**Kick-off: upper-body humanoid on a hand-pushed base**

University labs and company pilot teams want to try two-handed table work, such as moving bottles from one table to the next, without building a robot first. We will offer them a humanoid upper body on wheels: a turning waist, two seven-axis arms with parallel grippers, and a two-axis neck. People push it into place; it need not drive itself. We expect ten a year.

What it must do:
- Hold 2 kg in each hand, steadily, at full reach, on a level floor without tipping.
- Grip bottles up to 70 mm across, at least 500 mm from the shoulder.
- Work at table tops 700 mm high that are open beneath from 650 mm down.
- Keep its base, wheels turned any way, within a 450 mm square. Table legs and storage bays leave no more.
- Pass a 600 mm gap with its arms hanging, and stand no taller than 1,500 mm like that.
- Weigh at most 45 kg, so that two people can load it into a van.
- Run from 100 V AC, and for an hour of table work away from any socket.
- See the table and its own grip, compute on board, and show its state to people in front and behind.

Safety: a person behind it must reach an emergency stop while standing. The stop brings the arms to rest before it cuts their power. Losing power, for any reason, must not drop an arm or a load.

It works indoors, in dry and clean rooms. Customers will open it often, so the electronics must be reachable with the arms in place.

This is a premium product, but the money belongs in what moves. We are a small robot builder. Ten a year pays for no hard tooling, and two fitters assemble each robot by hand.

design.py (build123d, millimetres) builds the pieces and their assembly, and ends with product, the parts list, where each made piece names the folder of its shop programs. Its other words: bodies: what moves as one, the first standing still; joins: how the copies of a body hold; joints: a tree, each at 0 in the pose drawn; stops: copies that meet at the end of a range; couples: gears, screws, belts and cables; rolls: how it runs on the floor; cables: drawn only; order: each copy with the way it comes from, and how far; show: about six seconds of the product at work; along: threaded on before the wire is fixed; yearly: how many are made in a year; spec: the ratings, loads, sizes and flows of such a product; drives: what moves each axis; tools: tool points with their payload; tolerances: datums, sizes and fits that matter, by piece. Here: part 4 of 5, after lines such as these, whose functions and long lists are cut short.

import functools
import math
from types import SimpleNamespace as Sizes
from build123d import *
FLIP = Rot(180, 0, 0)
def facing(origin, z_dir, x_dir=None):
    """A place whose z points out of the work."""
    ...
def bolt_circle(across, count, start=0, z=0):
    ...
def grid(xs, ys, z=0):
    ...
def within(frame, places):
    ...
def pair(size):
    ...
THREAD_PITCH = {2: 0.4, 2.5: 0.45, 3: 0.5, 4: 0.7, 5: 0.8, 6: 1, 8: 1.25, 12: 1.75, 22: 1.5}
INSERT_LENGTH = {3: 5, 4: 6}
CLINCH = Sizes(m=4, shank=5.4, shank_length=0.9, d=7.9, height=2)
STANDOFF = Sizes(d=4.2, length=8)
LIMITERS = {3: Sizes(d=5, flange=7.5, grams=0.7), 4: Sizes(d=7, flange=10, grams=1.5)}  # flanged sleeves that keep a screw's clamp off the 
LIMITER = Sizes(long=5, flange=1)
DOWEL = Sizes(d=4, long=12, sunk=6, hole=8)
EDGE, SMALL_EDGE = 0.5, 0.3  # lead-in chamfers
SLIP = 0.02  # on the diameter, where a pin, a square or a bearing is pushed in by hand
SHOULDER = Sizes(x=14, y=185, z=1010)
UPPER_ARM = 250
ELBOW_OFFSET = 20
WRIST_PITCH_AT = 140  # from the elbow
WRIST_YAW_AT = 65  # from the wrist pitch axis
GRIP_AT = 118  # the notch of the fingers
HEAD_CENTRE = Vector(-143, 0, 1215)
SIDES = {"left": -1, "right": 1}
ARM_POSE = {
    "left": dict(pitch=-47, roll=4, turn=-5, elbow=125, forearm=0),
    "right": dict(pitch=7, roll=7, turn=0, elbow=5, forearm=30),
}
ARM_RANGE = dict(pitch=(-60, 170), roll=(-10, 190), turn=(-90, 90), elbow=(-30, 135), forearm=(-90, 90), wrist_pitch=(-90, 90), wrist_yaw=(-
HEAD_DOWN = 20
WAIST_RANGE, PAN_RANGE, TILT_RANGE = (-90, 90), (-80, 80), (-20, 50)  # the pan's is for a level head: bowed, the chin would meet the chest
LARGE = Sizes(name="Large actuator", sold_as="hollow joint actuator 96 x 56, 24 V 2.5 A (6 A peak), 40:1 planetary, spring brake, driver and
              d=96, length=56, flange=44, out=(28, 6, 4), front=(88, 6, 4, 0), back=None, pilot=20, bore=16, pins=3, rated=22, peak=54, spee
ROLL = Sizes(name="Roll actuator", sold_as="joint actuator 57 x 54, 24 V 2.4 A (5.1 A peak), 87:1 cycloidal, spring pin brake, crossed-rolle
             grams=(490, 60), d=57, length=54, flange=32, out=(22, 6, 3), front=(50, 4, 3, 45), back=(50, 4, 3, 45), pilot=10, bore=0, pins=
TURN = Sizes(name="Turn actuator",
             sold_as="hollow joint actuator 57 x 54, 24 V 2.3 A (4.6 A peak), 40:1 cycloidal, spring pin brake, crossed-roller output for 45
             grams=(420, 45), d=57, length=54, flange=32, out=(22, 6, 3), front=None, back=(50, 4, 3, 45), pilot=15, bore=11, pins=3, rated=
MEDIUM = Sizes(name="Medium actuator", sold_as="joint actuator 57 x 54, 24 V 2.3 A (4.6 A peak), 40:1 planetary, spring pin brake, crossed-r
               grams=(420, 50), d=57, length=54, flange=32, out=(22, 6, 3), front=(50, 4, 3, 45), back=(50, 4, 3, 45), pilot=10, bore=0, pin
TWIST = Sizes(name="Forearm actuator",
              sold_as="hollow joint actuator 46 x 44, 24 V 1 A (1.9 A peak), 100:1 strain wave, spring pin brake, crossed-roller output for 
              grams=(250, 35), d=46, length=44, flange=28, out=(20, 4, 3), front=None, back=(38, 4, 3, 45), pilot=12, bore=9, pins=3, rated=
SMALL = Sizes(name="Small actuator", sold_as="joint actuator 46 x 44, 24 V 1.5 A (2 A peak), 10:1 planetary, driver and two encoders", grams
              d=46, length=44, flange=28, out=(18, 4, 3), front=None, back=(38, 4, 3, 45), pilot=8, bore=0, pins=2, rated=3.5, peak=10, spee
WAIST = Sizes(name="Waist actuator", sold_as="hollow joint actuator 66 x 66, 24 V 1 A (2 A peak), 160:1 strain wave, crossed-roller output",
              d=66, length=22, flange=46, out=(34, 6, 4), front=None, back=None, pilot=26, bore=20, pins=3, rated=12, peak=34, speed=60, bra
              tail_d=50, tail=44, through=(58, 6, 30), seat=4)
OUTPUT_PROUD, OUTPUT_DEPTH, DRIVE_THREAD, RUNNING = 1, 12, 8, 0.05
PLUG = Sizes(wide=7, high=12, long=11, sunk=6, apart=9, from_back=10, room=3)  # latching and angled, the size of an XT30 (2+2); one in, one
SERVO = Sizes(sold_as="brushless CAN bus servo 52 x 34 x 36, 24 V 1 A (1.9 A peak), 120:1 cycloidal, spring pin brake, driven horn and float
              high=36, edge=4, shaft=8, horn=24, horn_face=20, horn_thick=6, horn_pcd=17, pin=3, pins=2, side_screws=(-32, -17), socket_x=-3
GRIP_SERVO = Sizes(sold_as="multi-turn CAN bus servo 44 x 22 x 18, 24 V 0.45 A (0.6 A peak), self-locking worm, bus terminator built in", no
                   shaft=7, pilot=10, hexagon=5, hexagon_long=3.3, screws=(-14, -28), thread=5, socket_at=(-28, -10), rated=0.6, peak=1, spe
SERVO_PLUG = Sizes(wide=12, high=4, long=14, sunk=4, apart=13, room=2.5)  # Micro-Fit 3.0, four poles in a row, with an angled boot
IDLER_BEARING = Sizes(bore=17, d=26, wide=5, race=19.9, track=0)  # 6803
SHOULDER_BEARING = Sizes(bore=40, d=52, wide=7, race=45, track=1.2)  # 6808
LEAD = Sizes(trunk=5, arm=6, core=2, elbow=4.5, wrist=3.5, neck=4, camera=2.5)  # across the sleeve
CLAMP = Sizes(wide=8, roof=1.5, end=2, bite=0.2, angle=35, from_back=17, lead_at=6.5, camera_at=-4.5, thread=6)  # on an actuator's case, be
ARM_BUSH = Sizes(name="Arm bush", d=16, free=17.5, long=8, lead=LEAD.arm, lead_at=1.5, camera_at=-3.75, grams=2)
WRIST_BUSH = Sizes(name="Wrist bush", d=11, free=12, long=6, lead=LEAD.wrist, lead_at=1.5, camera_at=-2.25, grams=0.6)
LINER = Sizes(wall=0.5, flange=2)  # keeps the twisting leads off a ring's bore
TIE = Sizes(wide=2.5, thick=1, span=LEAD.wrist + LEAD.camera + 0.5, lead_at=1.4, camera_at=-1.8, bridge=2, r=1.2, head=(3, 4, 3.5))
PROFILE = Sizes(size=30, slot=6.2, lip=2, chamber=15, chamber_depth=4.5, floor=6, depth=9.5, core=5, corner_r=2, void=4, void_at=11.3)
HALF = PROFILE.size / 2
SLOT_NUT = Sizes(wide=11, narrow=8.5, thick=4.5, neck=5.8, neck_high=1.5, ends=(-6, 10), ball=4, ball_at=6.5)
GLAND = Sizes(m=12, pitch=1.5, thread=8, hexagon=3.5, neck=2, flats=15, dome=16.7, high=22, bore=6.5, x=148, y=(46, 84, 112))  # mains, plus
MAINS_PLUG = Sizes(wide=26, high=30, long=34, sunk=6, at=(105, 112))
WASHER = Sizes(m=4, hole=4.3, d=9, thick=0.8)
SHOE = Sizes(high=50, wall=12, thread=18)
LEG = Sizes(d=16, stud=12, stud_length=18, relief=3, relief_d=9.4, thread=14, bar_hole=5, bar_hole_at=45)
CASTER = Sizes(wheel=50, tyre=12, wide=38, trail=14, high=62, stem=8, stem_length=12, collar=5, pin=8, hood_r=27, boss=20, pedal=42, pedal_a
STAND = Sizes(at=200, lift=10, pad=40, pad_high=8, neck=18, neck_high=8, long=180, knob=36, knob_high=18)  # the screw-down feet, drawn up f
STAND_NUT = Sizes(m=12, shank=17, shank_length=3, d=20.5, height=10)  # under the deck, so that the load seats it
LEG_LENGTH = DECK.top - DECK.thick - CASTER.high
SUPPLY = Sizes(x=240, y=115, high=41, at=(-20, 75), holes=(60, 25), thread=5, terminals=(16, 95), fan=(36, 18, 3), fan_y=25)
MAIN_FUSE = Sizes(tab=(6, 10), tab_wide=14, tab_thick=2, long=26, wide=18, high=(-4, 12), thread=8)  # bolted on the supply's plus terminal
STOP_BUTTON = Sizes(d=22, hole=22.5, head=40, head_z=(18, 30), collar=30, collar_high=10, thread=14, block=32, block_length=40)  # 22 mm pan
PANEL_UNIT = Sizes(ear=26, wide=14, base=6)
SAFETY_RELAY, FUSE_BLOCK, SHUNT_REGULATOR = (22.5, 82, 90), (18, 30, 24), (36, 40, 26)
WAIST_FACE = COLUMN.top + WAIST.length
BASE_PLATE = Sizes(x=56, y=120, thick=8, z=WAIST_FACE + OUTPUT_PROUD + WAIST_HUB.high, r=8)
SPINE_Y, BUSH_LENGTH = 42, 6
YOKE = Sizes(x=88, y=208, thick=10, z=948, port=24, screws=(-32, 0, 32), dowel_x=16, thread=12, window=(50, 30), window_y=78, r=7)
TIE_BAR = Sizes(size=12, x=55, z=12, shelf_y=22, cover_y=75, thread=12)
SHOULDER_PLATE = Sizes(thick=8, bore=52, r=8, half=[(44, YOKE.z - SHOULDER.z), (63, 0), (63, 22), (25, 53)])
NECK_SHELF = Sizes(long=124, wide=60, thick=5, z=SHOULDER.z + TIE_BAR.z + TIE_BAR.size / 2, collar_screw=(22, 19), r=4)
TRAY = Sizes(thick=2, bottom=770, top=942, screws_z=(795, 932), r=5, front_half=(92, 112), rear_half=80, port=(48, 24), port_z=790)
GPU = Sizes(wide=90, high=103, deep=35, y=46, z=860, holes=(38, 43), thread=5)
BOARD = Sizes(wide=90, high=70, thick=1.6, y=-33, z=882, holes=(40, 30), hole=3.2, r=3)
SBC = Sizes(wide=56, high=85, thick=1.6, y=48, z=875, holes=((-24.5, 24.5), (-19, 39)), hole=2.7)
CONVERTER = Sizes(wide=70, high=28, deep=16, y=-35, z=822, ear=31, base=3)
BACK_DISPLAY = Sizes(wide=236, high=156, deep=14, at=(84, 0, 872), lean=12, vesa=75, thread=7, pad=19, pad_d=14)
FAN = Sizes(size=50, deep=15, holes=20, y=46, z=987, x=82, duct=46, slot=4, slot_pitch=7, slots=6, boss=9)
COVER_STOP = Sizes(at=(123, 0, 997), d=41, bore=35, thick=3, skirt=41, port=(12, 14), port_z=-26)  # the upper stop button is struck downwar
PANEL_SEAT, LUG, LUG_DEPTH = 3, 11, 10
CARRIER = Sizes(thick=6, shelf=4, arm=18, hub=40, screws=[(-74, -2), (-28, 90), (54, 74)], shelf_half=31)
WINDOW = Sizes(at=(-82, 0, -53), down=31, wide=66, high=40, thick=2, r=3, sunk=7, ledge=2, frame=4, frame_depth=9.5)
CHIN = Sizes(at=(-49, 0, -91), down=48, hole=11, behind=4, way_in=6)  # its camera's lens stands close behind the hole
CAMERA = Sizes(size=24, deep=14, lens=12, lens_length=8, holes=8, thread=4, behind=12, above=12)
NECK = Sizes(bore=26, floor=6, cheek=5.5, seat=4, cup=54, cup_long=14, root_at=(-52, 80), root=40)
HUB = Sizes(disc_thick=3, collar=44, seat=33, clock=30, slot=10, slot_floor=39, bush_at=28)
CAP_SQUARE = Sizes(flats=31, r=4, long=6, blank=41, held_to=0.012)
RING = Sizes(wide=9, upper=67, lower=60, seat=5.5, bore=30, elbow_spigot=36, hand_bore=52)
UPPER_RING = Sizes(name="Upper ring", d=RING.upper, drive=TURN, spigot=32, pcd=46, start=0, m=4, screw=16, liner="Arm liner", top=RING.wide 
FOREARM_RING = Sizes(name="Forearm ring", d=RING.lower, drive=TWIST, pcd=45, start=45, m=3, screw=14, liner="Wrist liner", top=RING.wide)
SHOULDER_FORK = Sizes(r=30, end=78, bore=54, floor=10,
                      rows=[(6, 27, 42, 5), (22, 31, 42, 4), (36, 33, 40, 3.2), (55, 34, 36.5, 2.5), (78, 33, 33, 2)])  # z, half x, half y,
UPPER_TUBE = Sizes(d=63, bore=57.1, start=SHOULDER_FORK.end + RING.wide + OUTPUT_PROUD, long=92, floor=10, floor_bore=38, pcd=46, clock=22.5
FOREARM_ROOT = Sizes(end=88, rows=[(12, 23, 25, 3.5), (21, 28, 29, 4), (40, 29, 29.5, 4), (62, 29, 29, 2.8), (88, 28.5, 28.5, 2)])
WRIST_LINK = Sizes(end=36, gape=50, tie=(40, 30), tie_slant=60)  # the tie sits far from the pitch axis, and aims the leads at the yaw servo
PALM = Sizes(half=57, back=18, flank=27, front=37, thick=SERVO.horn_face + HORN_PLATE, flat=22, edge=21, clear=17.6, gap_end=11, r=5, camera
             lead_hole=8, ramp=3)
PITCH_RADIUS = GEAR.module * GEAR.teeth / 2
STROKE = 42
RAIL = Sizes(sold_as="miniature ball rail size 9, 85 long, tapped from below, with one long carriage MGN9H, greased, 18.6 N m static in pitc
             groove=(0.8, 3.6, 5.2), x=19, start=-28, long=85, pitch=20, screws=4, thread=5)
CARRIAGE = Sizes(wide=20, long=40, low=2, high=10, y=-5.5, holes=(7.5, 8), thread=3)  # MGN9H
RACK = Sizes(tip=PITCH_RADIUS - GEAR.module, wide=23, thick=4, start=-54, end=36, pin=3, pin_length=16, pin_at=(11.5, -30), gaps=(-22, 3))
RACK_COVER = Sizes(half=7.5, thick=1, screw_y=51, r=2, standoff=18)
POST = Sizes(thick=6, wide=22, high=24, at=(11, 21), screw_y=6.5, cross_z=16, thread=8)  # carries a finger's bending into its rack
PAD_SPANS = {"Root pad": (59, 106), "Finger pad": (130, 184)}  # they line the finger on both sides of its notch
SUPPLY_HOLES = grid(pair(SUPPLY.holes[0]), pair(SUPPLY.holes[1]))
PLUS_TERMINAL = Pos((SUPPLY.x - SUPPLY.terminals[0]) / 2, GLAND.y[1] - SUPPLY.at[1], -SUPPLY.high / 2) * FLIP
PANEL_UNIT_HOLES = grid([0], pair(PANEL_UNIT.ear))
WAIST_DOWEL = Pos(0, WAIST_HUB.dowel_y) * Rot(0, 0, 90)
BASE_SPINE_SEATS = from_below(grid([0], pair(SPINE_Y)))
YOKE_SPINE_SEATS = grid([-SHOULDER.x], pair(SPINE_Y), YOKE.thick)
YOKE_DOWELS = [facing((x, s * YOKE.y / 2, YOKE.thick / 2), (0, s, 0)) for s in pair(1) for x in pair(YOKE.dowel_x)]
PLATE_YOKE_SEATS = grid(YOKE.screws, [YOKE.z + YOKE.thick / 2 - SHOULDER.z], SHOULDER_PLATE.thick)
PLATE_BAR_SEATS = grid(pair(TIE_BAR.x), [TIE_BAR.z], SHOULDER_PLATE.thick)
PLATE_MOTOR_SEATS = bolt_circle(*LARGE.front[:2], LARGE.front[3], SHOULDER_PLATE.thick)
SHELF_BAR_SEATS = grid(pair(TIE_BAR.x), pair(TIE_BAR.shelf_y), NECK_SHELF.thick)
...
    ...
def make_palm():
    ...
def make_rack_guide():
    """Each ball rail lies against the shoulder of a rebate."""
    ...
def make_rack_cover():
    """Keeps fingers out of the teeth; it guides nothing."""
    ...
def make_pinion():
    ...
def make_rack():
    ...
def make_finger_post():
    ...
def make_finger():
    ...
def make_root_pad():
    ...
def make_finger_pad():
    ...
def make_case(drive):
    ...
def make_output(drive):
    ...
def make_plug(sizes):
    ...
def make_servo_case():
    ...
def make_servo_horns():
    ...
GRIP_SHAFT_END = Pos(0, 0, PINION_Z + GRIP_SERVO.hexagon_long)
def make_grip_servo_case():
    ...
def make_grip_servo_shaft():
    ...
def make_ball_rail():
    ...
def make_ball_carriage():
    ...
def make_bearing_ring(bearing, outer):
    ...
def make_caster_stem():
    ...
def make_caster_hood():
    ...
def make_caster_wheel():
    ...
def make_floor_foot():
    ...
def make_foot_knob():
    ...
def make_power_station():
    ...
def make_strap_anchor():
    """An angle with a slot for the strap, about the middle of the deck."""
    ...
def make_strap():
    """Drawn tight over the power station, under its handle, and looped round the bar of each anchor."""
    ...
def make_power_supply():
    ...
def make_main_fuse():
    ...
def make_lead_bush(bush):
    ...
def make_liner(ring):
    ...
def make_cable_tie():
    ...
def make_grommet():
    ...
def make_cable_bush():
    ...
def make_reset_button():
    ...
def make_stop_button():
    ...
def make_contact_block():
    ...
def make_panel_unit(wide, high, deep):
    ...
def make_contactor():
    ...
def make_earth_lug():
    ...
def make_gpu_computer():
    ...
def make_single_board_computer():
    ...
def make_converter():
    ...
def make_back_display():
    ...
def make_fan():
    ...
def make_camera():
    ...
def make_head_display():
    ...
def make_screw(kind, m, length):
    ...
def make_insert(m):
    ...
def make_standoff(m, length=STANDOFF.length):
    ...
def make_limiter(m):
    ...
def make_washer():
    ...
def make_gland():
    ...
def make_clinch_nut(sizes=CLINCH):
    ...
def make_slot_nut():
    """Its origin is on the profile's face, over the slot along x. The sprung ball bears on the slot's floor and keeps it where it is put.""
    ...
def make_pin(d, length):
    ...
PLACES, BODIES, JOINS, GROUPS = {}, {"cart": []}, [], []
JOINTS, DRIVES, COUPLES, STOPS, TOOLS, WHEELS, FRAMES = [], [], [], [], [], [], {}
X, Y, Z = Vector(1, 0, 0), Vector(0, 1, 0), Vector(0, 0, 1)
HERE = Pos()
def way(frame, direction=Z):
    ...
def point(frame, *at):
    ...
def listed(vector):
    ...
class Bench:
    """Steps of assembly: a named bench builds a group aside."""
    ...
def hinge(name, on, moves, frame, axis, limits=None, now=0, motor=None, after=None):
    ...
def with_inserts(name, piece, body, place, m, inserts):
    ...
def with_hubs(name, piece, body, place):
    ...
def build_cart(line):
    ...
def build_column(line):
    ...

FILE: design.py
def build_torso(line):
    base, yoke = Pos(0, 0, BASE_PLATE.z), Pos(SHOULDER.x, 0, YOKE.z)
    hub = Bench("waist hub")
    hub.press("Dowel", hub.put("Waist hub", "torso", Pos(0, 0, WAIST_FACE + OUTPUT_PROUD)), "torso", base, raised([WAIST_DOWEL], -DOWEL.sunk))
    line.add(hub, Z)
    spine = Bench("spine")
    spine.press("Cable bush", spine.put("Base plate", "torso", base), "torso", base, [Pos(0, 0, BASE_PLATE.thick - BUSH_LENGTH)])
    spine.many("Spine", "torso", within(base, grid([0], pair(SPINE_Y), BASE_PLATE.thick)), 60)
    spine.screws("Button", 6, 20, "torso", base, BASE_SPINE_SEATS)
    spine.nuts("torso", [facing((x, y, z), (x, 0, 0), Z) for z in TRAY.screws_z for x in pair(HALF) for y in pair(SPINE_Y)])
    line.add(spine, Z)
    line.screws("Cap", 4, 55, "torso", base, output_holes(WAIST, BASE_PLATE.thick))
    dowelled = Bench("yoke")
    dowelled.press("Dowel", dowelled.put("Yoke plate", "torso", yoke), "torso", yoke, raised(YOKE_DOWELS, -DOWEL.sunk))
    line.add(dowelled, Z)
    line.screws("Button", 6, 25, "torso", yoke, YOKE_SPINE_SEATS)
    for name, side in SIDES.items():
        arm = FRAMES[name] = arm_frames(name)
        group = Bench(f"{name} shoulder drive")
        group.put("Shoulder plate", "torso", arm.plate)
        arm.pitch_motor = group.actuator(LARGE, "torso", arm.plate * Rot(0, 0, 90 + 30 * side), f"{name} shoulder",
                                         arm.hub * Pos(0, 0, -OUTPUT_PROUD) * Rot(0, 0, HUB.clock), -way(arm.plate))
        group.screws("Cap", 4, 14, "torso", arm.plate, PLATE_MOTOR_SEATS)
        group.plug(arm.pitch_motor)
        line.add(group, way(arm.plate))
        line.screws("Button", 5, 16, "torso", arm.plate, PLATE_YOKE_SEATS)
    for x in pair(TIE_BAR.x):
        line.put("Tie bar", "torso", Pos(SHOULDER.x + x, 0, SHOULDER.z + TIE_BAR.z), X * math.copysign(1, x))
    for name in SIDES:
        line.screws("Button", 5, 16, "torso", FRAMES[name].plate, PLATE_BAR_SEATS)

    neck, shelf = Bench("pan drive"), Pos(SHOULDER.x, 0, NECK_SHELF.z)
    neck.put("Neck shelf", "torso", shelf)
    FRAMES["pan"] = neck.actuator(SMALL, "torso", PAN_AXIS, "neck", PAN_AXIS)
    neck.screws("Cap", 3, 12, "torso", shelf, SHELF_MOTOR_SEATS)
    neck.plug(FRAMES["pan"])
    line.add(neck, Z)
    line.screws("Button", 4, 12, "torso", shelf, SHELF_BAR_SEATS)

    front = Bench("front tray")
    front.put("Front tray", "torso", FRONT_TRAY_PLACE)
    front.many("GPU computer", "torso", within(FRONT_TRAY_PLACE, GPU_PLACES), 40)
    front.screws("Button", 3, 6, "torso", FRONT_TRAY_PLACE, GPU_SEATS)
    rear, board, computer = Bench("rear tray"), *(REAR_TRAY_PLACE * place for place in (BOARD_PLACE, SBC_PLACE))
    sheet, converter = rear.put("Rear tray", "torso", REAR_TRAY_PLACE), REAR_TRAY_PLACE * CONVERTER_PLACE * Pos(0, 0, TRAY.thick)
    rear.press("Clinch nut", sheet, "torso", REAR_TRAY_PLACE, TRAY_CLINCH_PLACES)
    rear.press("Standoff M3", sheet, "torso", board, BOARD_HOLES, -1)
    rear.press("Standoff M2.5", sheet, "torso", computer, SBC_HOLES, -1)
    rear.put("Power board", "torso", board * Pos(0, 0, STANDOFF.length))
    rear.screws("Button", 3, 6, "torso", board, raised(BOARD_HOLES, STANDOFF.length + BOARD.thick))
    rear.put("Single-board computer", "torso", computer * Pos(0, 0, STANDOFF.length))
    rear.screws("Cap", 2.5, 6, "torso", computer, raised(SBC_HOLES, STANDOFF.length + SBC.thick))
    rear.put("Converter", "torso", converter)
    rear.screws("Button", 4, 8, "torso", converter, raised(CONVERTER_HOLES, CONVERTER.base))

    line.add(front, -X)
    line.screws("Button", 5, 10, "torso", FRONT_TRAY_PLACE, TRAY_SPINE_SEATS)
    line.add(rear, X)
    line.screws("Button", 5, 10, "torso", REAR_TRAY_PLACE, TRAY_SPINE_SEATS)


def arm_frames(name):
    side, pose = SIDES[name], Sizes(**ARM_POSE[name])
    shoulder = Pos(SHOULDER.x, side * SHOULDER.y, SHOULDER.z) * Rot(0, 180 + pose.pitch, 0)
    fork_ = shoulder * Rot(-side * pose.roll, 0, 0)
    upper = fork_ * Rot(0, 0, pose.turn)
    elbow = upper * Pos(0, 0, UPPER_ARM) * Rot(0, pose.elbow, 0)
    forearm = elbow * Pos(-ELBOW_OFFSET, 0, WRIST_PITCH_AT) * Rot(0, 0, pose.forearm)
    return Sizes(side=side, pose=pose, shoulder=shoulder, fork=fork_, upper=upper, elbow=elbow, forearm=forearm, hand=forearm * Pos(0, 0, WRIST_YAW_AT),
                 hub_bush=shoulder * facing((0, side * (HUB.bush_at - HUB_AXIS), 0), Y * side, X), turn_bush=upper * Pos(0, 0, UPPER_TUBE.start + TURN.length),
                 wrist_bush=elbow * ROOT_MOTOR * Pos(0, 0, -TWIST.length) * FLIP,
                 plate=facing((SHOULDER.x, side * YOKE.y / 2, SHOULDER.z), Y * side, X * -side),
                 hub=shoulder * facing((0, -side * HUB_AXIS, 0), Y * side, X * side))


def build_cheeks(bench, drive, body, centre, socket_angle, fork_body, drive_cap):
    """An actuator of the medium size between its two cheeks; centre has z toward the output and x along the cheeks' tongue."""
    front, back = centre * Pos(0, 0, MEDIUM.length / 2), centre * FLIP * Pos(0, 0, MEDIUM.length / 2)
    bench.put("Drive cheek", body, front)
    bench.screws("Countersunk", 4, 10, body, front, CHEEK_TONGUE_SEATS)
    motor = bench.actuator(drive, body, front * Rot(0, 0, socket_angle), fork_body, drive_cap * Pos(0, 0, CAP_TO_OUTPUT - OUTPUT_PROUD), way(back))
    bench.screws("Countersunk", 3, 10, body, front, CHEEK_MOTOR_SEATS)
    bench.put("Idler cheek", body, back)
    motor.back = back
    bench.screws("Countersunk", 4, 10, body, back, CHEEK_TONGUE_SEATS)
    bench.screws("Countersunk", 3, 10, body, back, CHEEK_MOTOR_SEATS)
    bench.plug(motor)
    return motor


def build_caps(bench, body, drive_cap, idler_cap, motor):
    """The idler bearing is pressed on its cap by its inner ring, and the two slide into the cheek."""
    bench.put("Drive cap", body, drive_cap, travel=25)
    bench.screws("Cap", 3, 12, body, drive_cap, CAP_OUTPUT_SEATS)
    idler = Bench(f"{body} idler")
    journal = idler.put("Idler cap", body, idler_cap)
    _, inner = idler.unit([("Idler bearing outer ring", motor.body, motor.back), ("Idler bearing inner ring", body, motor.back)], -way(idler_cap), 20)
    JOINS.append([inner, journal, "press"])
    bench.add(idler, way(idler_cap), 25)
    for place in (drive_cap, idler_cap):
        bench.screws("Cap", 3, 8, body, place, CAP_RIM_SEATS)


def build_ring(bench, link, ring, body, place):
    """The ring goes on its link, and both on the output; the driver passes through the link."""
    host = link.put(ring.name, body, place, -way(place))
    link.press(ring.liner, host, body, place, [Pos(0, 0, ring.top)], travel=130)
    link.screws("Countersunk", ring.m, ring.screw, body, place, link_seats(ring))
    bench.add(link, way(place))
    bench.many("Cap screw M3x12", body, within(place, output_holes(ring.drive, RING.seat)), 130)


def build_hand(name, arm):
    body, frame, ahead = f"{name} hand", arm.hand, way(arm.hand)
    hand = with_inserts(body, "Palm", body, frame, 3, PALM_INSERTS)
    face, pinion = frame * GRIP_SERVO_PLACE, f"{name} pinion"
    drive = Bench(f"{name} grip drive")
    guide = drive.put("Rack guide", body, face)
    drive.press("Cover standoff", guide, body, face, RACK_COVER_HOLES, -1, 2 * RACK_COVER.standoff)
    for k, half in enumerate(HALVES, 1):
        drive.unit([("Ball rail", body, face * half * RAIL_PLACE), ("Ball carriage", f"{name} finger {k}", face * half * RAIL_PLACE)], ahead, 40)
    drive.screws("Countersunk", 3, 6, body, face, GUIDE_RAIL_SEATS)
    names = drive.unit([("Grip servo case", body, face), ("Grip servo shaft", pinion, face)], -ahead, 40)
    drive.screws("Cap", 2, 8, body, face, GUIDE_SERVO_SEATS)
    hand.add(drive, ahead, 40)
    arm.grip_motor = Sizes(names=names, drive=GRIP_SERVO, body=body, sockets=[face * GRIP_SOCKET], plug="Servo plug")
    hand.plug(arm.grip_motor)
    hand.screws("Countersunk", 3, 10, body, face, GUIDE_SEATS)
    gear = hand.put("Pinion", pinion, face * Pos(0, 0, PINION_Z))
    hand.screws("Countersunk", 3, 8, pinion, face * Pos(0, 0, PINION_Z), [PINION_SEAT])
    per_degree = math.radians(PITCH_RADIUS)
    arm.joints = [(f"{name} grip", body, pinion, face, Z, (0, STROKE / per_degree), 0, arm.grip_motor)]
    arm.slides = []
    for k, half in enumerate(within(frame, HALVES), 1):
        moving, slide = f"{name} finger {k}", half * Pos(0, 0, RACK_Z)
        pinned = Bench(f"{name} rack {k}")
        rack = pinned.put("Rack", moving, slide)
        pin = pinned.put("Stop pin", moving, slide * Pos(*RACK.pin_at, RACK.thick - RACK.pin_length), -ahead, 10)
        JOINS.append([pin, rack, "press"])
        pinned.put("Finger post", moving, half * POST_PLACE)
        pinned.screws("Countersunk", 3, 10, moving, slide, RACK_POST_SEATS)
        hand.add(pinned, ahead, 40)
        hand.screws("Button", 3, 6, moving, slide, RACK_SEATS)
        arm.slides.append({"name": moving, "type": "slide", "on": body, "moves": moving, "at": listed(point(half * GRIP_SERVO_PLACE * RAIL_PLACE, 0, CARRIAGE.y, RAIL.high / 2)),
                           "axis": listed(way(half, Y)), "range": [0, STROKE]})
        COUPLES.append({"follows": moving, "drive": f"{name} grip", "ratio": per_degree, "between": [rack, gear]})
        STOPS.extend({"joint": moving, "at": end, "between": [pin, guide]} for end in (0, STROKE))
    cover = face * Pos(0, 0, RACK_COVER.standoff)
    hand.put("Rack cover", body, cover)
    hand.screws("Button", 3, 6, body, cover, raised(RACK_COVER_HOLES, RACK_COVER.thick))
    for k, half in enumerate(within(frame, HALVES), 1):
        moving = f"{name} finger {k}"
        finger = Bench(moving)
        host = finger.put("Finger", moving, half)
        JOINS.extend([finger.put(piece, moving, half * PAD_PLACE, travel=10), host, "glue"] for piece in PAD_SPANS)
        hand.add(finger, [ahead * POST.high, way(half, Y) * 2 * PALM.half])
        hand.screws("Cap", 3, 25, moving, half, FINGER_SEATS)
    TOOLS.append({"on": guide, "at": listed(point(frame, 0, 0, GRIP_AT)), "payload_kg": 2})
    return hand


def build_wrist(limb, name, arm, tube):
    """Each cheek goes on its horn sideways, over the pilot and pins; the idler horns float, and take up the widths between the cheeks."""
    forearm, wrist, hand = (f"{name} {link}" for link in ("forearm", "wrist", "hand"))
    ahead, ring = way(arm.forearm), arm.forearm * Pos(0, 0, WRIST_LINK.end)

    def on_horn(piece, body, place):
        limb.put(piece, body, place, travel=40)
        limb.screws("Countersunk", 3, 8, body, place, HORN_SEATS)

    arm.wrist_motor = limb.servo(forearm, arm.forearm * PITCH_SERVO, wrist, ahead)
    limb.many("Countersunk screw M3x12", forearm, within(arm.forearm, PITCH_SERVO_SEATS), 30)
    driven, idle = within(arm.forearm * PITCH_SERVO, HORNS)
    on_horn("Wrist cheek", wrist, driven)
    arm.yaw_motor = limb.servo(wrist, arm.hand * YAW_SERVO, hand, way(idle))
    limb.screws("Countersunk", 3, 12, wrist, driven, WRIST_CHEEK_SEATS)
    on_horn("Wrist cheek", wrist, idle)
    limb.screws("Countersunk", 3, 12, wrist, idle, WRIST_CHEEK_SEATS)
    link = limb.put("Wrist link", wrist, arm.forearm)
    limb.put("Hand ring", wrist, ring)
    limb.screws("Countersunk", 3, 12, wrist, ring, HAND_RING_SEATS)
    limb.plug(arm.wrist_motor)
    limb.plug(arm.yaw_motor)
    driven, idle = within(arm.hand, PALM_CHEEKS)
    on_horn("Palm cheek", hand, driven)
    gripper = build_hand(name, arm)
    limb.add(gripper, ahead)
    on_horn("Palm cheek", hand, idle)
    for place in (driven, idle):
        limb.screws("Countersunk", 3, 8, hand, place, PALM_CHEEK_SEATS)
    limb.put("Camera", hand, arm.hand * WRIST_CAMERA, -way(arm.hand, X))
    limb.screws("Cap", 2, 8, hand, arm.hand, WRIST_CAMERA_SEATS)
    for host, body, place in ((tube, forearm, arm.forearm * FOREARM_TIE), (link, wrist, arm.forearm * WRIST_TIE), (gripper.host, hand, arm.hand * PALM_TIE)):
        limb.tie(host, body, place)


def build_arm(line, name):
    arm = FRAMES[name]
    side, pose = arm.side, arm.pose
    shoulder, fork_, upper, elbow, forearm, wrist, hand = (f"{name} {link}" for link in ("shoulder", "fork", "upper arm", "elbow", "forearm", "wrist", "hand"))
    inward = Rot(0, 0, -90 * side)
    shoulder_fork, tube = arm.fork * inward, arm.upper * inward * Pos(0, 0, UPPER_TUBE.start)
    elbow_fork = arm.upper * Pos(0, 0, UPPER_ARM) * FLIP
    roll_caps, elbow_caps = within(shoulder_fork, CAP_PLACES[::side]), within(elbow_fork, CAP_PLACES[::-side])

    ring, bearing = arm.plate * Pos(0, 0, SHOULDER_PLATE.thick), arm.hub * Pos(0, 0, HUB_BEARING_Z - SHOULDER_BEARING.wide)
    line.put("Shoulder ring", "torso", ring)
    line.screws("Cap", 4, 25, "torso", ring, SHOULDER_RING_SEATS)
    group = Bench(f"{name} shoulder hub")
    journal = group.put("Shoulder hub", shoulder, arm.hub)
    _, inner = group.unit([("Shoulder bearing outer ring", "torso", bearing), ("Shoulder bearing inner ring", shoulder, bearing)], -way(ring), 50)
    JOINS.append([inner, journal, "press"])
    line.add(group, way(ring))
    line.many("Cap screw M4x40", shoulder, within(arm.hub, HUB_SEATS), 70)
    line.press(ARM_BUSH.name, journal, shoulder, arm.hub_bush, [HERE], travel=40)
    arm.roll_motor = build_cheeks(line, ROLL, shoulder, arm.shoulder * facing((0, 0, 0), -X, Y * -side), -90 * side, fork_, roll_caps[0])
    line.clamp("Shoulder clamp", LEAD.arm, arm.roll_motor, -side)

    down, limb = way(arm.upper), Bench(f"{name} arm")
    limb.put("Upper arm tube", upper, tube)
    arm.turn_motor = limb.actuator(TURN, upper, tube * UPPER_MOTOR, fork_, shoulder_fork * Pos(0, 0, UPPER_TUBE.start) * UPPER_MOTOR)
    limb.many("Cap screw M3x16", upper, within(tube, UPPER_TUBE_SEATS), 60)
    limb.press(ARM_BUSH.name, arm.turn_motor.names[0], upper, arm.turn_bush, [HERE], travel=50)
    limb.plug(arm.turn_motor, "Elbow fuse plug")
    link = with_hubs(fork_, "Shoulder fork", fork_, shoulder_fork)
    link.press(f"Insert M{UPPER_RING.m}", link.host, fork_, shoulder_fork, SHOULDER_FORK_INSERTS)
    build_ring(limb, link, UPPER_RING, fork_, shoulder_fork * Pos(0, 0, SHOULDER_FORK.end + RING.wide) * FLIP)
    limb.put("Elbow ring", upper, tube * Pos(0, 0, UPPER_TUBE.long))
    link = with_hubs(f"{name} elbow fork", "Elbow fork", upper, elbow_fork)
    link.press("Limiter M4", link.host, upper, elbow_fork, ELBOW_FORK_SEATS, travel=110)
    limb.add(link, down)
    limb.many("Cap screw M4x50", upper, within(elbow_fork, raised(ELBOW_FORK_SEATS, LIMITER.flange)), 140)

    root = with_inserts(elbow, "Forearm root", elbow, arm.elbow, 4, ROOT_INSERTS)
    root.press("Limiter M3", root.host, elbow, arm.elbow, ROOT_MOTOR_SEATS, travel=50)
    output = arm.forearm * Pos(0, 0, FOREARM_ROOT.end - WRIST_PITCH_AT)
    arm.forearm_motor = root.actuator(TWIST, elbow, arm.elbow * ROOT_MOTOR, forearm, output)
    root.many("Cap screw M3x12", elbow, within(arm.elbow, raised(ROOT_MOTOR_SEATS, LIMITER.flange)), 50)
    root.press(WRIST_BUSH.name, arm.forearm_motor.names[0], elbow, arm.wrist_bush, [HERE], travel=50)
    root.plug(arm.forearm_motor, "Fused plug", side)
    arm.elbow_motor = build_cheeks(root, MEDIUM, elbow, arm.elbow * facing((0, 0, 0), Y * -side, TONGUE), 90 * side, upper, elbow_caps[0])
    root.clamp("Elbow clamp", LEAD.elbow, arm.elbow_motor, side)
    limb.add(root, down)
    build_caps(limb, upper, *elbow_caps, arm.elbow_motor)

    link = with_inserts(forearm, "Forearm tube", forearm, arm.forearm, FOREARM_RING.m, FOREARM_INSERTS)
    build_ring(limb, link, FOREARM_RING, forearm, output * Pos(0, 0, OUTPUT_PROUD))
    build_wrist(limb, name, arm, link.host)
    line.add(limb, way(arm.fork, Y * side), 200)
    build_caps(line, fork_, *roll_caps, arm.roll_motor)

    chain = [("shoulder pitch", "pitch", shoulder, arm.shoulder, Y, arm.pitch_motor), ("shoulder roll", "roll", fork_, arm.fork, X * -side, arm.roll_motor),
             ("arm turn", "turn", upper, tube, Z, arm.turn_motor), ("elbow", "elbow", elbow, arm.elbow, Y, arm.elbow_motor),
             ("forearm turn", "forearm", forearm, output, Z, arm.forearm_motor), ("wrist pitch", "wrist_pitch", wrist, arm.forearm, Y, arm.wrist_motor),
             ("wrist yaw", "wrist_yaw", hand, arm.hand, X, arm.yaw_motor)]
    for on, (joint, key, moves, frame, axis, motor) in zip(["torso", *(link[2] for link in chain)], chain):
        hinge(f"{name} {joint}", on, moves, frame, axis, ARM_RANGE[key], getattr(pose, key, 0), motor)
    hinge(*arm.joints[0])
    JOINTS.extend(arm.slides)


HEAD = Pos(HEAD_CENTRE)


def build_neck(line):
    post = PAN_AXIS * Pos(0, 0, OUTPUT_PROUD)
    neck, case, hub = Bench("neck"), post * TILT_MOTOR, HEAD * CARRIER_HUB
    neck.put("Neck post", "neck", post)
    tilt = FRAMES["tilt"] = neck.actuator(SMALL, "neck", case, "head", hub * Pos(0, 0, -OUTPUT_PROUD))
    neck.screws("Button", 3, 10, "neck", post, NECK_MOTOR_SEATS)
    neck.plug(tilt, "Bus terminator")
    line.add(neck, Z)
    line.many("Cap screw M3x12", "neck", within(post, output_holes(SMALL, NECK.floor)), 90)
    hinge("neck pan", "torso", "neck", post, Z, PAN_RANGE, motor=FRAMES["pan"], after={"neck tilt": -HEAD_DOWN})
    hinge("neck tilt", "neck", "head", hub, Z, TILT_RANGE, HEAD_DOWN, tilt)


def build_chest(line):
    chest = with_inserts("chest shell", "Chest shell", "torso", HERE, 4, SHELL_INSERTS)
    JOINS.append([chest.put("Collar", "torso", HERE), chest.host, "glue"])
    line.add(chest, -X, 2 * FAR)
    line.many("Button screw M4x8", "torso", within(FRONT_TRAY_PLACE, TRAY_SHELL_SEATS), 120)
    line.put("Nape", "torso", HERE, [Z * COVER_GRIP, X * FAR / 2])
    line.many("Cap screw M3x8", "torso", COLLAR_SEATS, 90)

def build_head(line):
    carrier = Bench("head carrier")
    carrier.put("Head carrier", "head", HEAD)
    carrier.many("Camera", "head", within(HEAD, HEAD_CAMERAS), 40)
    carrier.screws("Cap", 2, 8, "head", HEAD, HEAD_CAMERA_SEATS)
    carrier.put("Head display", "head", HEAD * HEAD_DISPLAY_PLACE)
    carrier.screws("Cap", 2, 20, "head", HEAD, HEAD_DISPLAY_SEATS)
    band = with_inserts("head", "Head band", "head", HEAD, 3, [*CARRIER_INSERTS, *PANEL_INSERTS[-1], *PANEL_INSERTS[1]])
    JOINS.append([band.put("Face window", "head", HEAD * WINDOW_PLACE * Pos(0, 0, -WINDOW.sunk)), band.host, "glue"])
    band.add(carrier, [way(HEAD * CHIN_PLACE) * -CHIN.way_in, -Y * 150])
    band.screws("Cap", 3, 12, "head", HEAD, raised(CARRIER_INSERTS, CARRIER.thick))
    line.add(band, [-Y * (pilot_length(SMALL) + EDGE), Vector(-150, 0, 130)])
    line.screws("Cap", 3, 12, "head", HEAD * CARRIER_HUB, output_holes(SMALL, CARRIER.thick))
    for piece, side in (("Left panel", -1), ("Right panel", 1)):
        line.put(piece, "head", HEAD, Y * side)
        line.screws("Cap", 3, 8, "head", HEAD, raised(PANEL_INSERTS[side], PANEL_SEAT))


def build_back(line):
    back = with_inserts("back cover", "Back cover", "torso", HERE, 3, FAN_INSERTS)
    back.many("Fan", "torso", FAN_PLACES, 40)
    back.screws("Button", 3, 20, "torso", HERE, raised(FAN_INSERTS, FAN.deep))
    JOINS.append([back.put("Grommet", "torso", COVER_GROMMET, X, 30), back.host, "snap"])
    back.button("Stop", "torso", COVER_BUTTON, COVER_STOP.thick)
    back.put("Back display", "torso", DISPLAY_PLACE)
    back.screws("Cap", 4, 25, "torso", HERE, DISPLAY_SEATS)
    line.add(back, X)
    line.many("Cap screw M4x10", "torso", COVER_SEATS, 70)


def build_robot():
    line = Bench()
    build_cart(line)
    build_column(line)
    build_torso(line)
    for name in SIDES:
        build_arm(line, name)
    build_neck(line)
    build_chest(line)
    build_head(line)
    build_back(line)
    return [*GROUPS, *line.steps]


def copies(piece, shape):
    return [place * shape for place in PLACES[piece]]


def screw_copies(kind, m, length):
    return copies(f"{kind} screw M{m}x{length}", make_screw(kind, m, length))


ORDER = build_robot()

if __name__ == "__main__":
    assembly = Compound(children=[
        *copies("Side rail", make_side_rail()),  # Side rail
        *copies("Slot nut", make_slot_nut()),  # Slot nut
        *copies("Rail joint", make_rail_joint()),  # Rail joint
        *copies("Cross rail", make_cross_rail()),  # Cross rail
        *copies("Corner block", make_corner_block()),  # Corner block
        *copies("End rail", make_end_rail()),  # End rail
        *copies("Tie plate", make_tie_plate()),  # Tie plate
        *copies("Post", make_post()),  # Post
        *copies("Post shoe", make_post_shoe()),  # Post shoe
        *copies("Deck", make_deck()),  # Deck
        *copies("Deck rail", make_deck_rail()),  # Deck rail
        *copies("Power supply", make_power_supply()),  # Power supply
        *copies("Earth lug", make_earth_lug()),  # Earth lug
        *copies("Washer", make_washer()),  # Washer
        *copies("Grommet", make_grommet()),  # Grommet
        *copies("Gland", make_gland()),  # Gland
        *copies("Main fuse", make_main_fuse()),  # Main fuse
        *copies("Terminal cover", make_terminal_cover()),  # Terminal cover
        *copies("Insert M4", make_insert(4)),  # Insert M4
        *copies("Caster leg", make_caster_leg()),  # Caster leg
        *copies("Brake caster stem", make_caster_stem()),  # Brake caster stem
        *copies("Brake caster hood", make_caster_hood()),  # Brake caster hood
        *copies("Brake caster wheel", make_caster_wheel()),  # Brake caster wheel
        *copies("Foot nut", make_clinch_nut(STAND_NUT)),  # Foot nut
        *copies("Floor foot", make_floor_foot()),  # Floor foot
        *copies("Foot knob", make_foot_knob()),  # Foot knob
        *copies("Power station", make_power_station()),  # Power station
        *copies("Strap", make_strap()),  # Strap
        *copies("Strap anchor", make_strap_anchor()),  # Strap anchor
        *copies("Mains plug", make_plug(MAINS_PLUG)),  # Mains plug
        *copies("Stop panel", make_stop_panel()),  # Stop panel
        *copies("Stop button", make_stop_button()),  # Stop button
        *copies("Stop contacts", make_contact_block()),  # Stop contacts
        *copies("Reset button", make_reset_button()),  # Reset button
        *copies("Reset contacts", make_contact_block()),  # Reset contacts
        *copies("Safety relay", make_panel_unit(*SAFETY_RELAY)),  # Safety relay
        *copies("Contactor", make_contactor()),  # Contactor
        *copies("Fuse block", make_panel_unit(*FUSE_BLOCK)),  # Fuse block
        *copies("Shunt regulator", make_panel_unit(*SHUNT_REGULATOR)),  # Shunt regulator
        *copies("Column foot", make_column_foot()),  # Column foot
        *copies("Column", make_column()),  # Column
        *copies("Waist actuator case", make_case(WAIST)),  # Waist actuator case
        *copies("Waist actuator output", make_output(WAIST)),  # Waist actuator output
        *copies("Actuator plug", make_plug(PLUG)),  # Actuator plug
        *copies("Fused plug", make_plug(PLUG)),  # Fused plug
        *copies("Elbow fuse plug", make_plug(PLUG)),  # Elbow fuse plug
        *copies("Bus terminator", make_plug(PLUG)),  # Bus terminator
        *copies("Waist hub", make_waist_hub()),  # Waist hub
        *copies("Base plate", make_base_plate()),  # Base plate
        *copies("Cable bush", make_cable_bush()),  # Cable bush
        *copies("Spine", make_spine()),  # Spine
        *copies("Yoke plate", make_yoke_plate()),  # Yoke plate
        *copies("Shoulder plate", make_shoulder_plate()),  # Shoulder plate
        *copies("Large actuator case", make_case(LARGE)),  # Large actuator case
        *copies("Large actuator output", make_output(LARGE)),  # Large actuator output
        *copies("Tie bar", make_tie_bar()),  # Tie bar
        *copies("Neck shelf", make_neck_shelf()),  # Neck shelf
        *copies("Small actuator case", make_case(SMALL)),  # Small actuator case
        *copies("Small actuator output", make_output(SMALL)),  # Small actuator output
        *copies("Front tray", make_front_tray()),  # Front tray
        *copies("GPU computer", make_gpu_computer()),  # GPU computer
        *copies("Rear tray", make_rear_tray()),  # Rear tray
        *copies("Clinch nut", make_clinch_nut()),  # Clinch nut
        *copies("Standoff M3", make_standoff(3)),  # Standoff M3
        *copies("Standoff M2.5", make_standoff(2.5)),  # Standoff M2.5
        *copies("Power board", make_power_board()),  # Power board
        *copies("Single-board computer", make_single_board_computer()),  # Single-board computer
        *copies("Converter", make_converter()),  # Converter
        *copies("Shoulder ring", make_shoulder_ring()),  # Shoulder ring
        *copies("Shoulder bearing outer ring", make_bearing_ring(SHOULDER_BEARING, True)),  # Shoulder bearing outer ring
        *copies("Shoulder bearing inner ring", make_bearing_ring(SHOULDER_BEARING, False)),  # Shoulder bearing inner ring
        *copies("Shoulder hub", make_shoulder_hub()),  # Shoulder hub
        *copies("Drive cheek", make_drive_cheek()),  # Drive cheek
        *copies("Roll actuator case", make_case(ROLL)),  # Roll actuator case
        *copies("Roll actuator output", make_output(ROLL)),  # Roll actuator output
        *copies("Idler cheek", make_idler_cheek()),  # Idler cheek
        *copies("Idler bearing outer ring", make_bearing_ring(IDLER_BEARING, True)),  # Idler bearing outer ring
        *copies("Idler bearing inner ring", make_bearing_ring(IDLER_BEARING, False)),  # Idler bearing inner ring
        *copies("Upper arm tube", make_upper_arm_tube()),  # Upper arm tube
        *copies("Turn actuator case", make_case(TURN)),  # Turn actuator case
        *copies("Turn actuator output", make_output(TURN)),  # Turn actuator output
        *copies("Arm bush", make_lead_bush(ARM_BUSH)),  # Arm bush
        *copies("Wrist bush", make_lead_bush(WRIST_BUSH)),  # Wrist bush
        *copies("Shoulder clamp", make_shoulder_clamp()),  # Shoulder clamp
        *copies("Elbow clamp", make_elbow_clamp()),  # Elbow clamp
        *copies("Arm liner", make_liner(UPPER_RING)),  # Arm liner
        *copies("Wrist liner", make_liner(FOREARM_RING)),  # Wrist liner
        *copies("Cable tie", make_cable_tie()),  # Cable tie
        *copies("Medium actuator case", make_case(MEDIUM)),  # Medium actuator case
        *copies("Medium actuator output", make_output(MEDIUM)),  # Medium actuator output
        *copies("Shoulder fork", make_shoulder_fork()),  # Shoulder fork
        *copies("Fork hub", make_fork_hub()),  # Fork hub
        *copies("Insert M3", make_insert(3)),  # Insert M3
        *copies("Upper ring", make_upper_ring()),  # Upper ring
        *copies("Elbow ring", make_elbow_ring()),  # Elbow ring
        *copies("Elbow fork", make_elbow_fork()),  # Elbow fork
        *copies("Limiter M4", make_limiter(4)),  # Limiter M4
        *copies("Forearm root", make_forearm_root()),  # Forearm root
        *copies("Limiter M3", make_limiter(3)),  # Limiter M3
        *copies("Forearm actuator case", make_case(TWIST)),  # Forearm actuator case
        *copies("Forearm actuator output", make_output(TWIST)),  # Forearm actuator output
        *copies("Drive cap", make_drive_cap()),  # Drive cap
        *copies("Idler cap", make_idler_cap()),  # Idler cap
        *copies("Forearm tube", make_forearm_tube()),  # Forearm tube
        *copies("Forearm ring", make_forearm_ring()),  # Forearm ring
        *copies("Wrist servo case", make_servo_case()),  # Wrist servo case
        *copies("Wrist servo horns", make_servo_horns()),  # Wrist servo horns
        *copies("Wrist cheek", make_wrist_cheek()),  # Wrist cheek
        *copies("Wrist link", make_wrist_link()),  # Wrist link
        *copies("Hand ring", make_hand_ring()),  # Hand ring
        *copies("Servo plug", make_plug(SERVO_PLUG)),  # Servo plug
        *copies("Palm", make_palm()),  # Palm
        *copies("Palm cheek", make_palm_cheek()),  # Palm cheek
        *copies("Rack guide", make_rack_guide()),  # Rack guide
        *copies("Cover standoff", make_standoff(3, RACK_COVER.standoff)),  # Cover standoff
        *copies("Ball rail", make_ball_rail()),  # Ball rail
        *copies("Ball carriage", make_ball_carriage()),  # Ball carriage
        *copies("Grip servo case", make_grip_servo_case()),  # Grip servo case
        *copies("Grip servo shaft", make_grip_servo_shaft()),  # Grip servo shaft
        *copies("Pinion", make_pinion()),  # Pinion
        *copies("Finger", make_finger()),  # Finger
        *copies("Root pad", make_root_pad()),  # Root pad
        *copies("Finger pad", make_finger_pad()),  # Finger pad
        *copies("Rack", make_rack()),  # Rack
        *copies("Finger post", make_finger_post()),  # Finger post
        *copies("Dowel", make_pin(DOWEL.d, DOWEL.long)),  # Dowel
        *copies("Stop pin", make_pin(RACK.pin, RACK.pin_length)),  # Stop pin
        *copies("Rack cover", make_rack_cover()),  # Rack cover
        *copies("Camera", make_camera()),  # Camera
        *copies("Neck post", make_neck_post()),  # Neck post
        *copies("Chest shell", make_chest_shell()),  # Chest shell
        *copies("Collar", make_collar()),  # Collar
        *copies("Nape", make_nape()),  # Nape
        *copies("Head carrier", make_head_carrier()),  # Head carrier
        *copies("Head display", make_head_display()),  # Head display
        *copies("Head band", make_head_band()),  # Head band
        *copies("Face window", make_face_window()),  # Face window
        *copies("Left panel", make_left_panel()),  # Left panel
        *copies("Right panel", make_right_panel()),  # Right panel
        *copies("Back cover", make_back_cover()),  # Back cover
        *copies("Fan", make_fan()),  # Fan
        *copies("Back display", make_back_display()),  # Back display
        *screw_copies("Button", 3, 6),  # Button screw M3x6
        *screw_copies("Button", 3, 10),  # Button screw M3x10
        *screw_copies("Button", 3, 12),  # Button screw M3x12
        *screw_copies("Button", 3, 20),  # Button screw M3x20
        *screw_copies("Button", 4, 6),  # Button screw M4x6
        *screw_copies("Button", 4, 8),  # Button screw M4x8
        *screw_copies("Button", 4, 10),  # Button screw M4x10
        *screw_copies("Button", 4, 12),  # Button screw M4x12
        *screw_copies("Button", 5, 6),  # Button screw M5x6
        *screw_copies("Button", 5, 8),  # Button screw M5x8
        *screw_copies("Button", 5, 10),  # Button screw M5x10
        *screw_copies("Button", 5, 12),  # Button screw M5x12
        *screw_copies("Button", 5, 16),  # Button screw M5x16
        *screw_copies("Button", 6, 20),  # Button screw M6x20
        *screw_copies("Button", 6, 25),  # Button screw M6x25
        *screw_copies("Cap", 2, 8),  # Cap screw M2x8
        *screw_copies("Cap", 2, 20),  # Cap screw M2x20
        *screw_copies("Cap", 2.5, 6),  # Cap screw M2.5x6
        *screw_copies("Cap", 3, 8),  # Cap screw M3x8
        *screw_copies("Cap", 3, 12),  # Cap screw M3x12
        *screw_copies("Cap", 3, 16),  # Cap screw M3x16
        *screw_copies("Cap", 3, 25),  # Cap screw M3x25
        *screw_copies("Cap", 4, 10),  # Cap screw M4x10
        *screw_copies("Cap", 4, 14),  # Cap screw M4x14
        *screw_copies("Cap", 4, 16),  # Cap screw M4x16
        *screw_copies("Cap", 4, 25),  # Cap screw M4x25
        *screw_copies("Cap", 4, 40),  # Cap screw M4x40
        *screw_copies("Cap", 4, 50),  # Cap screw M4x50
        *screw_copies("Cap", 4, 55),  # Cap screw M4x55
        *screw_copies("Cap", 5, 16),  # Cap screw M5x16
        *screw_copies("Cap", 6, 25),  # Cap screw M6x25
        *screw_copies("Cap", 6, 60),  # Cap screw M6x60
        *screw_copies("Countersunk", 3, 6),  # Countersunk screw M3x6
        *screw_copies("Countersunk", 3, 8),  # Countersunk screw M3x8
        *screw_copies("Countersunk", 3, 10),  # Countersunk screw M3x10
        *screw_copies("Countersunk", 3, 12),  # Countersunk screw M3x12
        *screw_copies("Countersunk", 3, 14),  # Countersunk screw M3x14
        *screw_copies("Countersunk", 4, 10),  # Countersunk screw M4x10
        *screw_copies("Countersunk", 4, 16),  # Countersunk screw M4x16
    ])


# ---------------------------------------------------------------- the product
def threads(places, d, depth, male=False):
    return [{"male": male, "d": d, "pitch": THREAD_PITCH[d], "from": listed(place.position), "to": listed(point(place, 0, 0, -depth))} for place in places]


def made(piece, material, finish, **more):
    return {piece: {"folder": piece.lower().replace(" ", "_"), "material": material, "finish": finish, **more}}


def bought(piece, sold_as, finish, grams, tapped=None, **more):
    return {piece: {"bought": sold_as, "finish": finish, "grams": grams, **({"threads": tapped} if tapped else {}), **more}}


def actuator_pieces(drive):
    tapped = [t for face in ("front", "back") if getattr(drive, face) for t in threads(case_holes(drive, face), getattr(drive, face)[2], DRIVE_THREAD)]
    tapped += threads(clamp_places(drive), 3, CLAMP.thread) if drive in (ROLL, MEDIUM) else []
    return (bought(f"{drive.name} case", drive.sold_as, BLACK_METAL, drive.grams[0], tapped, material=ALLOY)
            | bought(f"{drive.name} output", drive.sold_as, "steel", drive.grams[1], threads(output_holes(drive, OUTPUT_PROUD), drive.out[2], DRIVE_THREAD), material="steel C45"))


ALLOY, SHEET, EXTRUDED, NYLON = "aluminium 6061-T6", "aluminium 5052-H32", "aluminium 6063-T6", "PA12"
WHITE, BLACK, GREY, PALE, DARK = "#f0eee2 paint", "#161616 paint", "#86868a paint", "#dddbd4 paint", "#55565a paint"
BLACK_METAL, BLACK_PLASTIC = "#1a1a1a paint", "#1c1c1c plastic"
STANDARDS = {"Cap": "ISO4762", "Button": "ISO7380", "Countersunk": "ISO10642"}
CASTER_NAME = "twin-wheel swivel caster 50 mm with a brake on wheel and swivel, M8 stem, 40 kg"
BEARING_NAME = "ball bearing 6808-2RS 40 x 52 x 7"
PLUG_NAME, YELLOW = "keyed latching plug, angled, two power and two bus poles with crimp contacts, 20 A (40 A peak)", "#e0b020 plastic"

PIECES = {}
for pieces, material, finish in [
    (["Post", "Side rail", "End rail", "Cross rail", "Deck rail", "Spine"], EXTRUDED, "aluminium"),
    (["Corner block", "Post shoe", "Rail joint"], ALLOY, BLACK_METAL),
    (["Rack guide"], ALLOY, "black anodised aluminium"),
    (["Rack"], "aluminium 7075-T6", "black anodised aluminium"),
    (["Tie plate", "Stop panel", "Neck shelf", "Front tray", "Rear tray"], SHEET, "aluminium"),
    (["Column foot", "Column", "Waist hub", "Shoulder ring"], ALLOY, DARK),
    (["Base plate", "Yoke plate", "Shoulder plate", "Tie bar", "Fork hub", "Wrist cheek", "Finger post"], ALLOY, "aluminium"),
    (["Shoulder hub", "Drive cheek", "Idler cheek", "Upper arm tube", "Palm cheek"], ALLOY, GREY),
    (["Drive cap", "Idler cap", "Upper ring", "Elbow ring", "Forearm ring", "Hand ring"], ALLOY, PALE),
    (["Chest shell", "Back cover", "Left panel", "Right panel"], NYLON, WHITE),
    (["Collar", "Nape", "Neck post", "Head band", "Head carrier", "Shoulder clamp", "Elbow clamp"], NYLON, BLACK),
    (["Terminal cover"], NYLON, BLACK),  # a flame-retardant powder
    (["Shoulder fork", "Elbow fork", "Forearm root", "Forearm tube", "Wrist link", "Palm", "Finger"], NYLON, GREY),
    (["Deck"], "mild steel S235", WHITE),
    (["Pinion"], "steel C45", "blackened steel"),
    (["Rack cover"], "stainless steel 304", "stainless steel"),
    (list(PAD_SPANS), "rubber NBR", "black rubber"),
    (["Face window"], "acrylic", "#050507 plastic"),
    (["Power board"], "FR4", "green plastic"),
]:
    for piece in pieces:
        PIECES |= made(piece, material, finish)
PIECES |= made("Caster leg", "free-cutting steel 11SMnPb30", "blackened steel", threads=threads([Pos(0, 0, LEG_LENGTH + LEG.stud_length)], LEG.stud, LEG.stud_length - LEG.relief, True))
PIECES["Post shoe"]["threads"] = threads([FLIP], LEG.stud, SHOE.thread)
for drive in (WAIST, LARGE, ROLL, TURN, MEDIUM, TWIST, SMALL):
    PIECES |= actuator_pieces(drive)
for piece in PLACES:
    if " screw " in piece:
        PIECES[piece] = {"bought": f"{STANDARDS[piece.split()[0]]} {piece.split()[-1]}", "finish": "blackened steel"}
PIECES |= {f"Insert M{m}": {"bought": f"INSERT M{m}x{length}"} for m, length in INSERT_LENGTH.items()}
PIECES |= {f"Standoff M{m}": {"bought": f"STANDOFF M{m}x{STANDOFF.length}"} for m in (2.5, 3)}
PIECES |= {"Clinch nut": {"bought": f"CLINCH M{CLINCH.m}"},
           "Dowel": {"bought": f"ISO2338 {DOWEL.d}x{DOWEL.long}"}, "Washer": {"bought": f"ISO7089 M{WASHER.m}"}, "Cover standoff": {"bought": f"STANDOFF M3x{RACK_COVER.standoff}"},
           "Gland": {"bought": f"GLAND M{GLAND.m}", "finish": BLACK_PLASTIC},
           "Idler bearing outer ring": {"bought": "BEARING 6803"}, "Idler bearing inner ring": {"bought": "BEARING 6803"}}
for entry in [
    bought("Brake caster stem", CASTER_NAME, "zinc steel", 18, threads([Pos(0, 0, CASTER.stem_length)], CASTER.stem, CASTER.stem_length, True), material="mild steel S235"),
    bought("Brake caster hood", CASTER_NAME, BLACK_PLASTIC, 25, material="PA6"),
    bought("Brake caster wheel", CASTER_NAME, BLACK_PLASTIC, 50, material="PA6"),
    bought("Foot nut", "self-clinching nut M12 for 4 mm steel sheet", "zinc steel", 20,
           threads([Pos(0, 0, STAND_NUT.height)], STAND_NUT.m, STAND_NUT.height + STAND_NUT.shank_length), material="mild steel S235"),
    bought("Floor foot", "levelling foot M12 x 164 with a 40 mm non-slip swivel pad", "zinc steel", 215,
           threads([Pos(0, 0, STAND.long)], STAND_NUT.m, STAND.long - STAND.pad_high - STAND.neck_high, True), material="mild steel S235"),
    bought("Foot knob", "hand knob 36 x 18 with a through thread M12", BLACK_PLASTIC, 30, threads([FLIP], STAND_NUT.m, STAND.knob_high), material="PA6"),
    bought("Shoulder bearing outer ring", BEARING_NAME, "steel", 20, material="bearing steel 100Cr6"),
    bought("Shoulder bearing inner ring", BEARING_NAME, "steel", 13, material="bearing steel 100Cr6"),
    bought("Wrist servo case", SERVO.sold_as, BLACK_METAL, 158, threads(SERVO_SIDE_THREADS, 3, DRIVE_THREAD), material=ALLOY),
    bought("Wrist servo horns", SERVO.sold_as, "aluminium", 30, threads(HORN_THREADS, 3, SERVO.horn_thick), material="steel C45"),
    bought("Grip servo case", GRIP_SERVO.sold_as, BLACK_METAL, 42, threads(GRIP_SERVO_THREADS, 2, GRIP_SERVO.thread), material=ALLOY),
    bought("Grip servo shaft", GRIP_SERVO.sold_as, "steel", 6, threads([GRIP_SHAFT_END], 3, DRIVE_THREAD), material="steel C45"),
    bought("Ball rail", RAIL.sold_as, "steel", 32, threads(RAIL_THREADS, 3, RAIL.thread), material="bearing steel 100Cr6"),
    bought("Ball carriage", RAIL.sold_as, "steel", 26, threads(CARRIAGE_THREADS, 3, CARRIAGE.thread), material="bearing steel 100Cr6"),
    bought("Stop pin", f"hardened dowel pin ISO 8734 A, {RACK.pin} m6 x {RACK.pin_length}", "steel", 0.9, material="bearing steel 100Cr6"),
    *(bought(f"Limiter M{m}", f"knurled, flanged compression limiter for M{m}, {size.d} x {LIMITER.long}", "brass", size.grams, material="brass C360") for m, size in LIMITERS.items()),
    bought("Actuator plug", PLUG_NAME, YELLOW, 2, material="PA6"),
    bought("Fused plug", f"{PLUG_NAME}, with a 5 A fuse in its hood", YELLOW, 3, material="PA6"),
    bought("Elbow fuse plug", f"{PLUG_NAME}, with a 7.5 A fuse in its hood", YELLOW, 3, material="PA6"),
    bought("Bus terminator", "latching blind plug with 120 ohm across the bus pair", YELLOW, 2, material="PA6"),
    bought("Servo plug", "latching plug Micro-Fit 3.0, four poles, angled boot, 5 A", BLACK_PLASTIC, 1, material="PA6"),
    *(bought(bush.name, f"slit sealing insert {bush.free} x {bush.long} for a {bush.d} bore and two cables, {bush.lead} and {LEAD.camera}", "black rubber", bush.grams, material="rubber NBR")
      for bush in (ARM_BUSH, WRIST_BUSH)),
    *(bought(ring.liner, f"thin-walled flanged nylon bush {ring.drive.bore - 2 * LINER.wall:g} x {ring.drive.bore} x {ring.top + pilot_length(ring.drive)}", BLACK_PLASTIC, 0.3, material="PA6")
      for ring in (UPPER_RING, FOREARM_RING)),
    bought("Cable tie", f"cable tie {TIE.wide} x 100, cut off flush", BLACK_PLASTIC, 0.2, material="PA6"),
    bought("Slot nut", "T-slot nut M5 for slot 6, with spring ball", "zinc steel", 5, threads([Pos(0, 0, SLOT_NUT.neck_high - PROFILE.lip)], 5, SLOT_NUT.thick + SLOT_NUT.neck_high),
           material="mild steel S235"),
    bought("Power station", "portable power station 500 Wh, 100 V AC 1000 W (2000 W for 5 s), with battery protection", "#222326 plastic", 7300),
    bought("Strap", "polyester webbing strap 25 mm with cam buckle, 250 kg", BLACK_PLASTIC, 45, material="fabric"),
    bought("Strap anchor", "bolt-on anchor for 25 mm webbing", "blackened steel", 17, material="mild steel S235"),
    bought("Power supply", "enclosed power supply with two fans, fused, 100 V AC in, 24 V 42 A out (84 A for 5 s)", "#2a2a2c paint", 1750,
           threads(SUPPLY_HOLES, 4, SUPPLY.thread) + threads([PLUS_TERMINAL], 5, MAIN_FUSE.thread), material=SHEET),
    bought("Main fuse", "bolt-on terminal fuse in its holder, 58 V 40 A, for 6 mm2", BLACK_PLASTIC, 35),
    bought("Grommet", "cable grommet for a 24 mm hole", "black rubber", 3, material="rubber EPDM"),
    bought("Cable bush", "nylon cable bush 26 x 20 x 6", BLACK_PLASTIC, 2, material="PA6"),
    bought("Stop button", "latching emergency stop head, 22 mm", "#c0281e plastic", 35, threads([HERE], STOP_BUTTON.d, STOP_BUTTON.thread, True)),
    bought("Stop contacts", "stop switch block with ring nut, two break contacts, 24 V 3 A", YELLOW, 30, threads([HERE], STOP_BUTTON.d, STOP_BUTTON.thread)),
    bought("Reset button", "flush push button head, 22 mm", "#2050a0 plastic", 20, threads([HERE], STOP_BUTTON.d, STOP_BUTTON.thread, True)),
    bought("Reset contacts", "switch block with ring nut, one make contact, 24 V 3 A", BLACK_PLASTIC, 25, threads([HERE], STOP_BUTTON.d, STOP_BUTTON.thread)),
    bought("Safety relay", "safety relay 24 V, two channels, monitored reset, instant and 0.5 s delayed contacts", YELLOW, 180, threads(PANEL_UNIT_HOLES, 4, PANEL_UNIT.base)),
    bought("Contactor", "DC contactor 50 A with mirror contact, 24 V coil with suppressor", BLACK_PLASTIC, 130, threads(PANEL_UNIT_HOLES, 4, PANEL_UNIT.base)),
    bought("Fuse block", "covered holder with blade fuse, 32 V 5 A", BLACK_PLASTIC, 20, threads(PANEL_UNIT_HOLES, 4, PANEL_UNIT.base)),
    bought("Shunt regulator", "shunt regulator with soft start, 60 A, clamps at 26.5 V, 150 J a stop", BLACK_METAL, 90, threads(PANEL_UNIT_HOLES, 4, PANEL_UNIT.base), material=ALLOY),
    bought("Mains plug", "moulded plug with earth and 15 mA residual-current breaker, 125 V 15 A", BLACK_PLASTIC, 60, material="PVC"),
    bought("Earth lug", "crimped ring terminal M4", "copper", 1, material="copper"),
    bought("GPU computer", "GPU computer module on carrier, with heat sink and fan, 12 V 25 W", "#202022 paint", 180, threads(GPU_HOLES, 3, GPU.thread), material=ALLOY),
    bought("Single-board computer", "single-board computer 85 x 56 with CAN FD, 12 V 12 W", "green plastic", 70),
    bought("Converter", "potted isolated DC converter, 24 V in, 12 V 8 A out, 1.5 kV between them", "aluminium", 70, material=ALLOY),
    bought("Back display", "touch display 10.1 inch, VESA 75, 12 V 6 W", BLACK_PLASTIC, 520, threads(VESA_HOLES, 4, BACK_DISPLAY.thread)),
    bought("Head display", "bar display module 2.1 inch with hub, USB 5 V 1 W", BLACK_PLASTIC, 14, threads(HEAD_DISPLAY_HOLES, 2, CAMERA.thread + 1)),
    bought("Camera", "colour camera module, USB 5 V 1 W", "#b8b8b8 plastic", 16, threads(CAMERA_HOLES, 2, CAMERA.thread + 1)),
    bought("Fan", "fan 50 x 15, 12 V 2 W, 7 l/s", BLACK_PLASTIC, 26),
]:
    PIECES |= entry


def square_flats(grown=0):
    middles = bolt_circle(CAP_SQUARE.flats + 2 * grown, 4, 45, -CAP_SQUARE.long / 2)
    return {"features": [{"at": listed(middle.position), "place": CAP_SQUARE.held_to} for middle in middles]}


# Any cap slides into any fork hub: the flats of both squares are finished to a gauge.
TOLERANCES = {"Fork hub": square_flats(), "Drive cap": square_flats(-SLIP), "Idler cap": square_flats(-SLIP)}
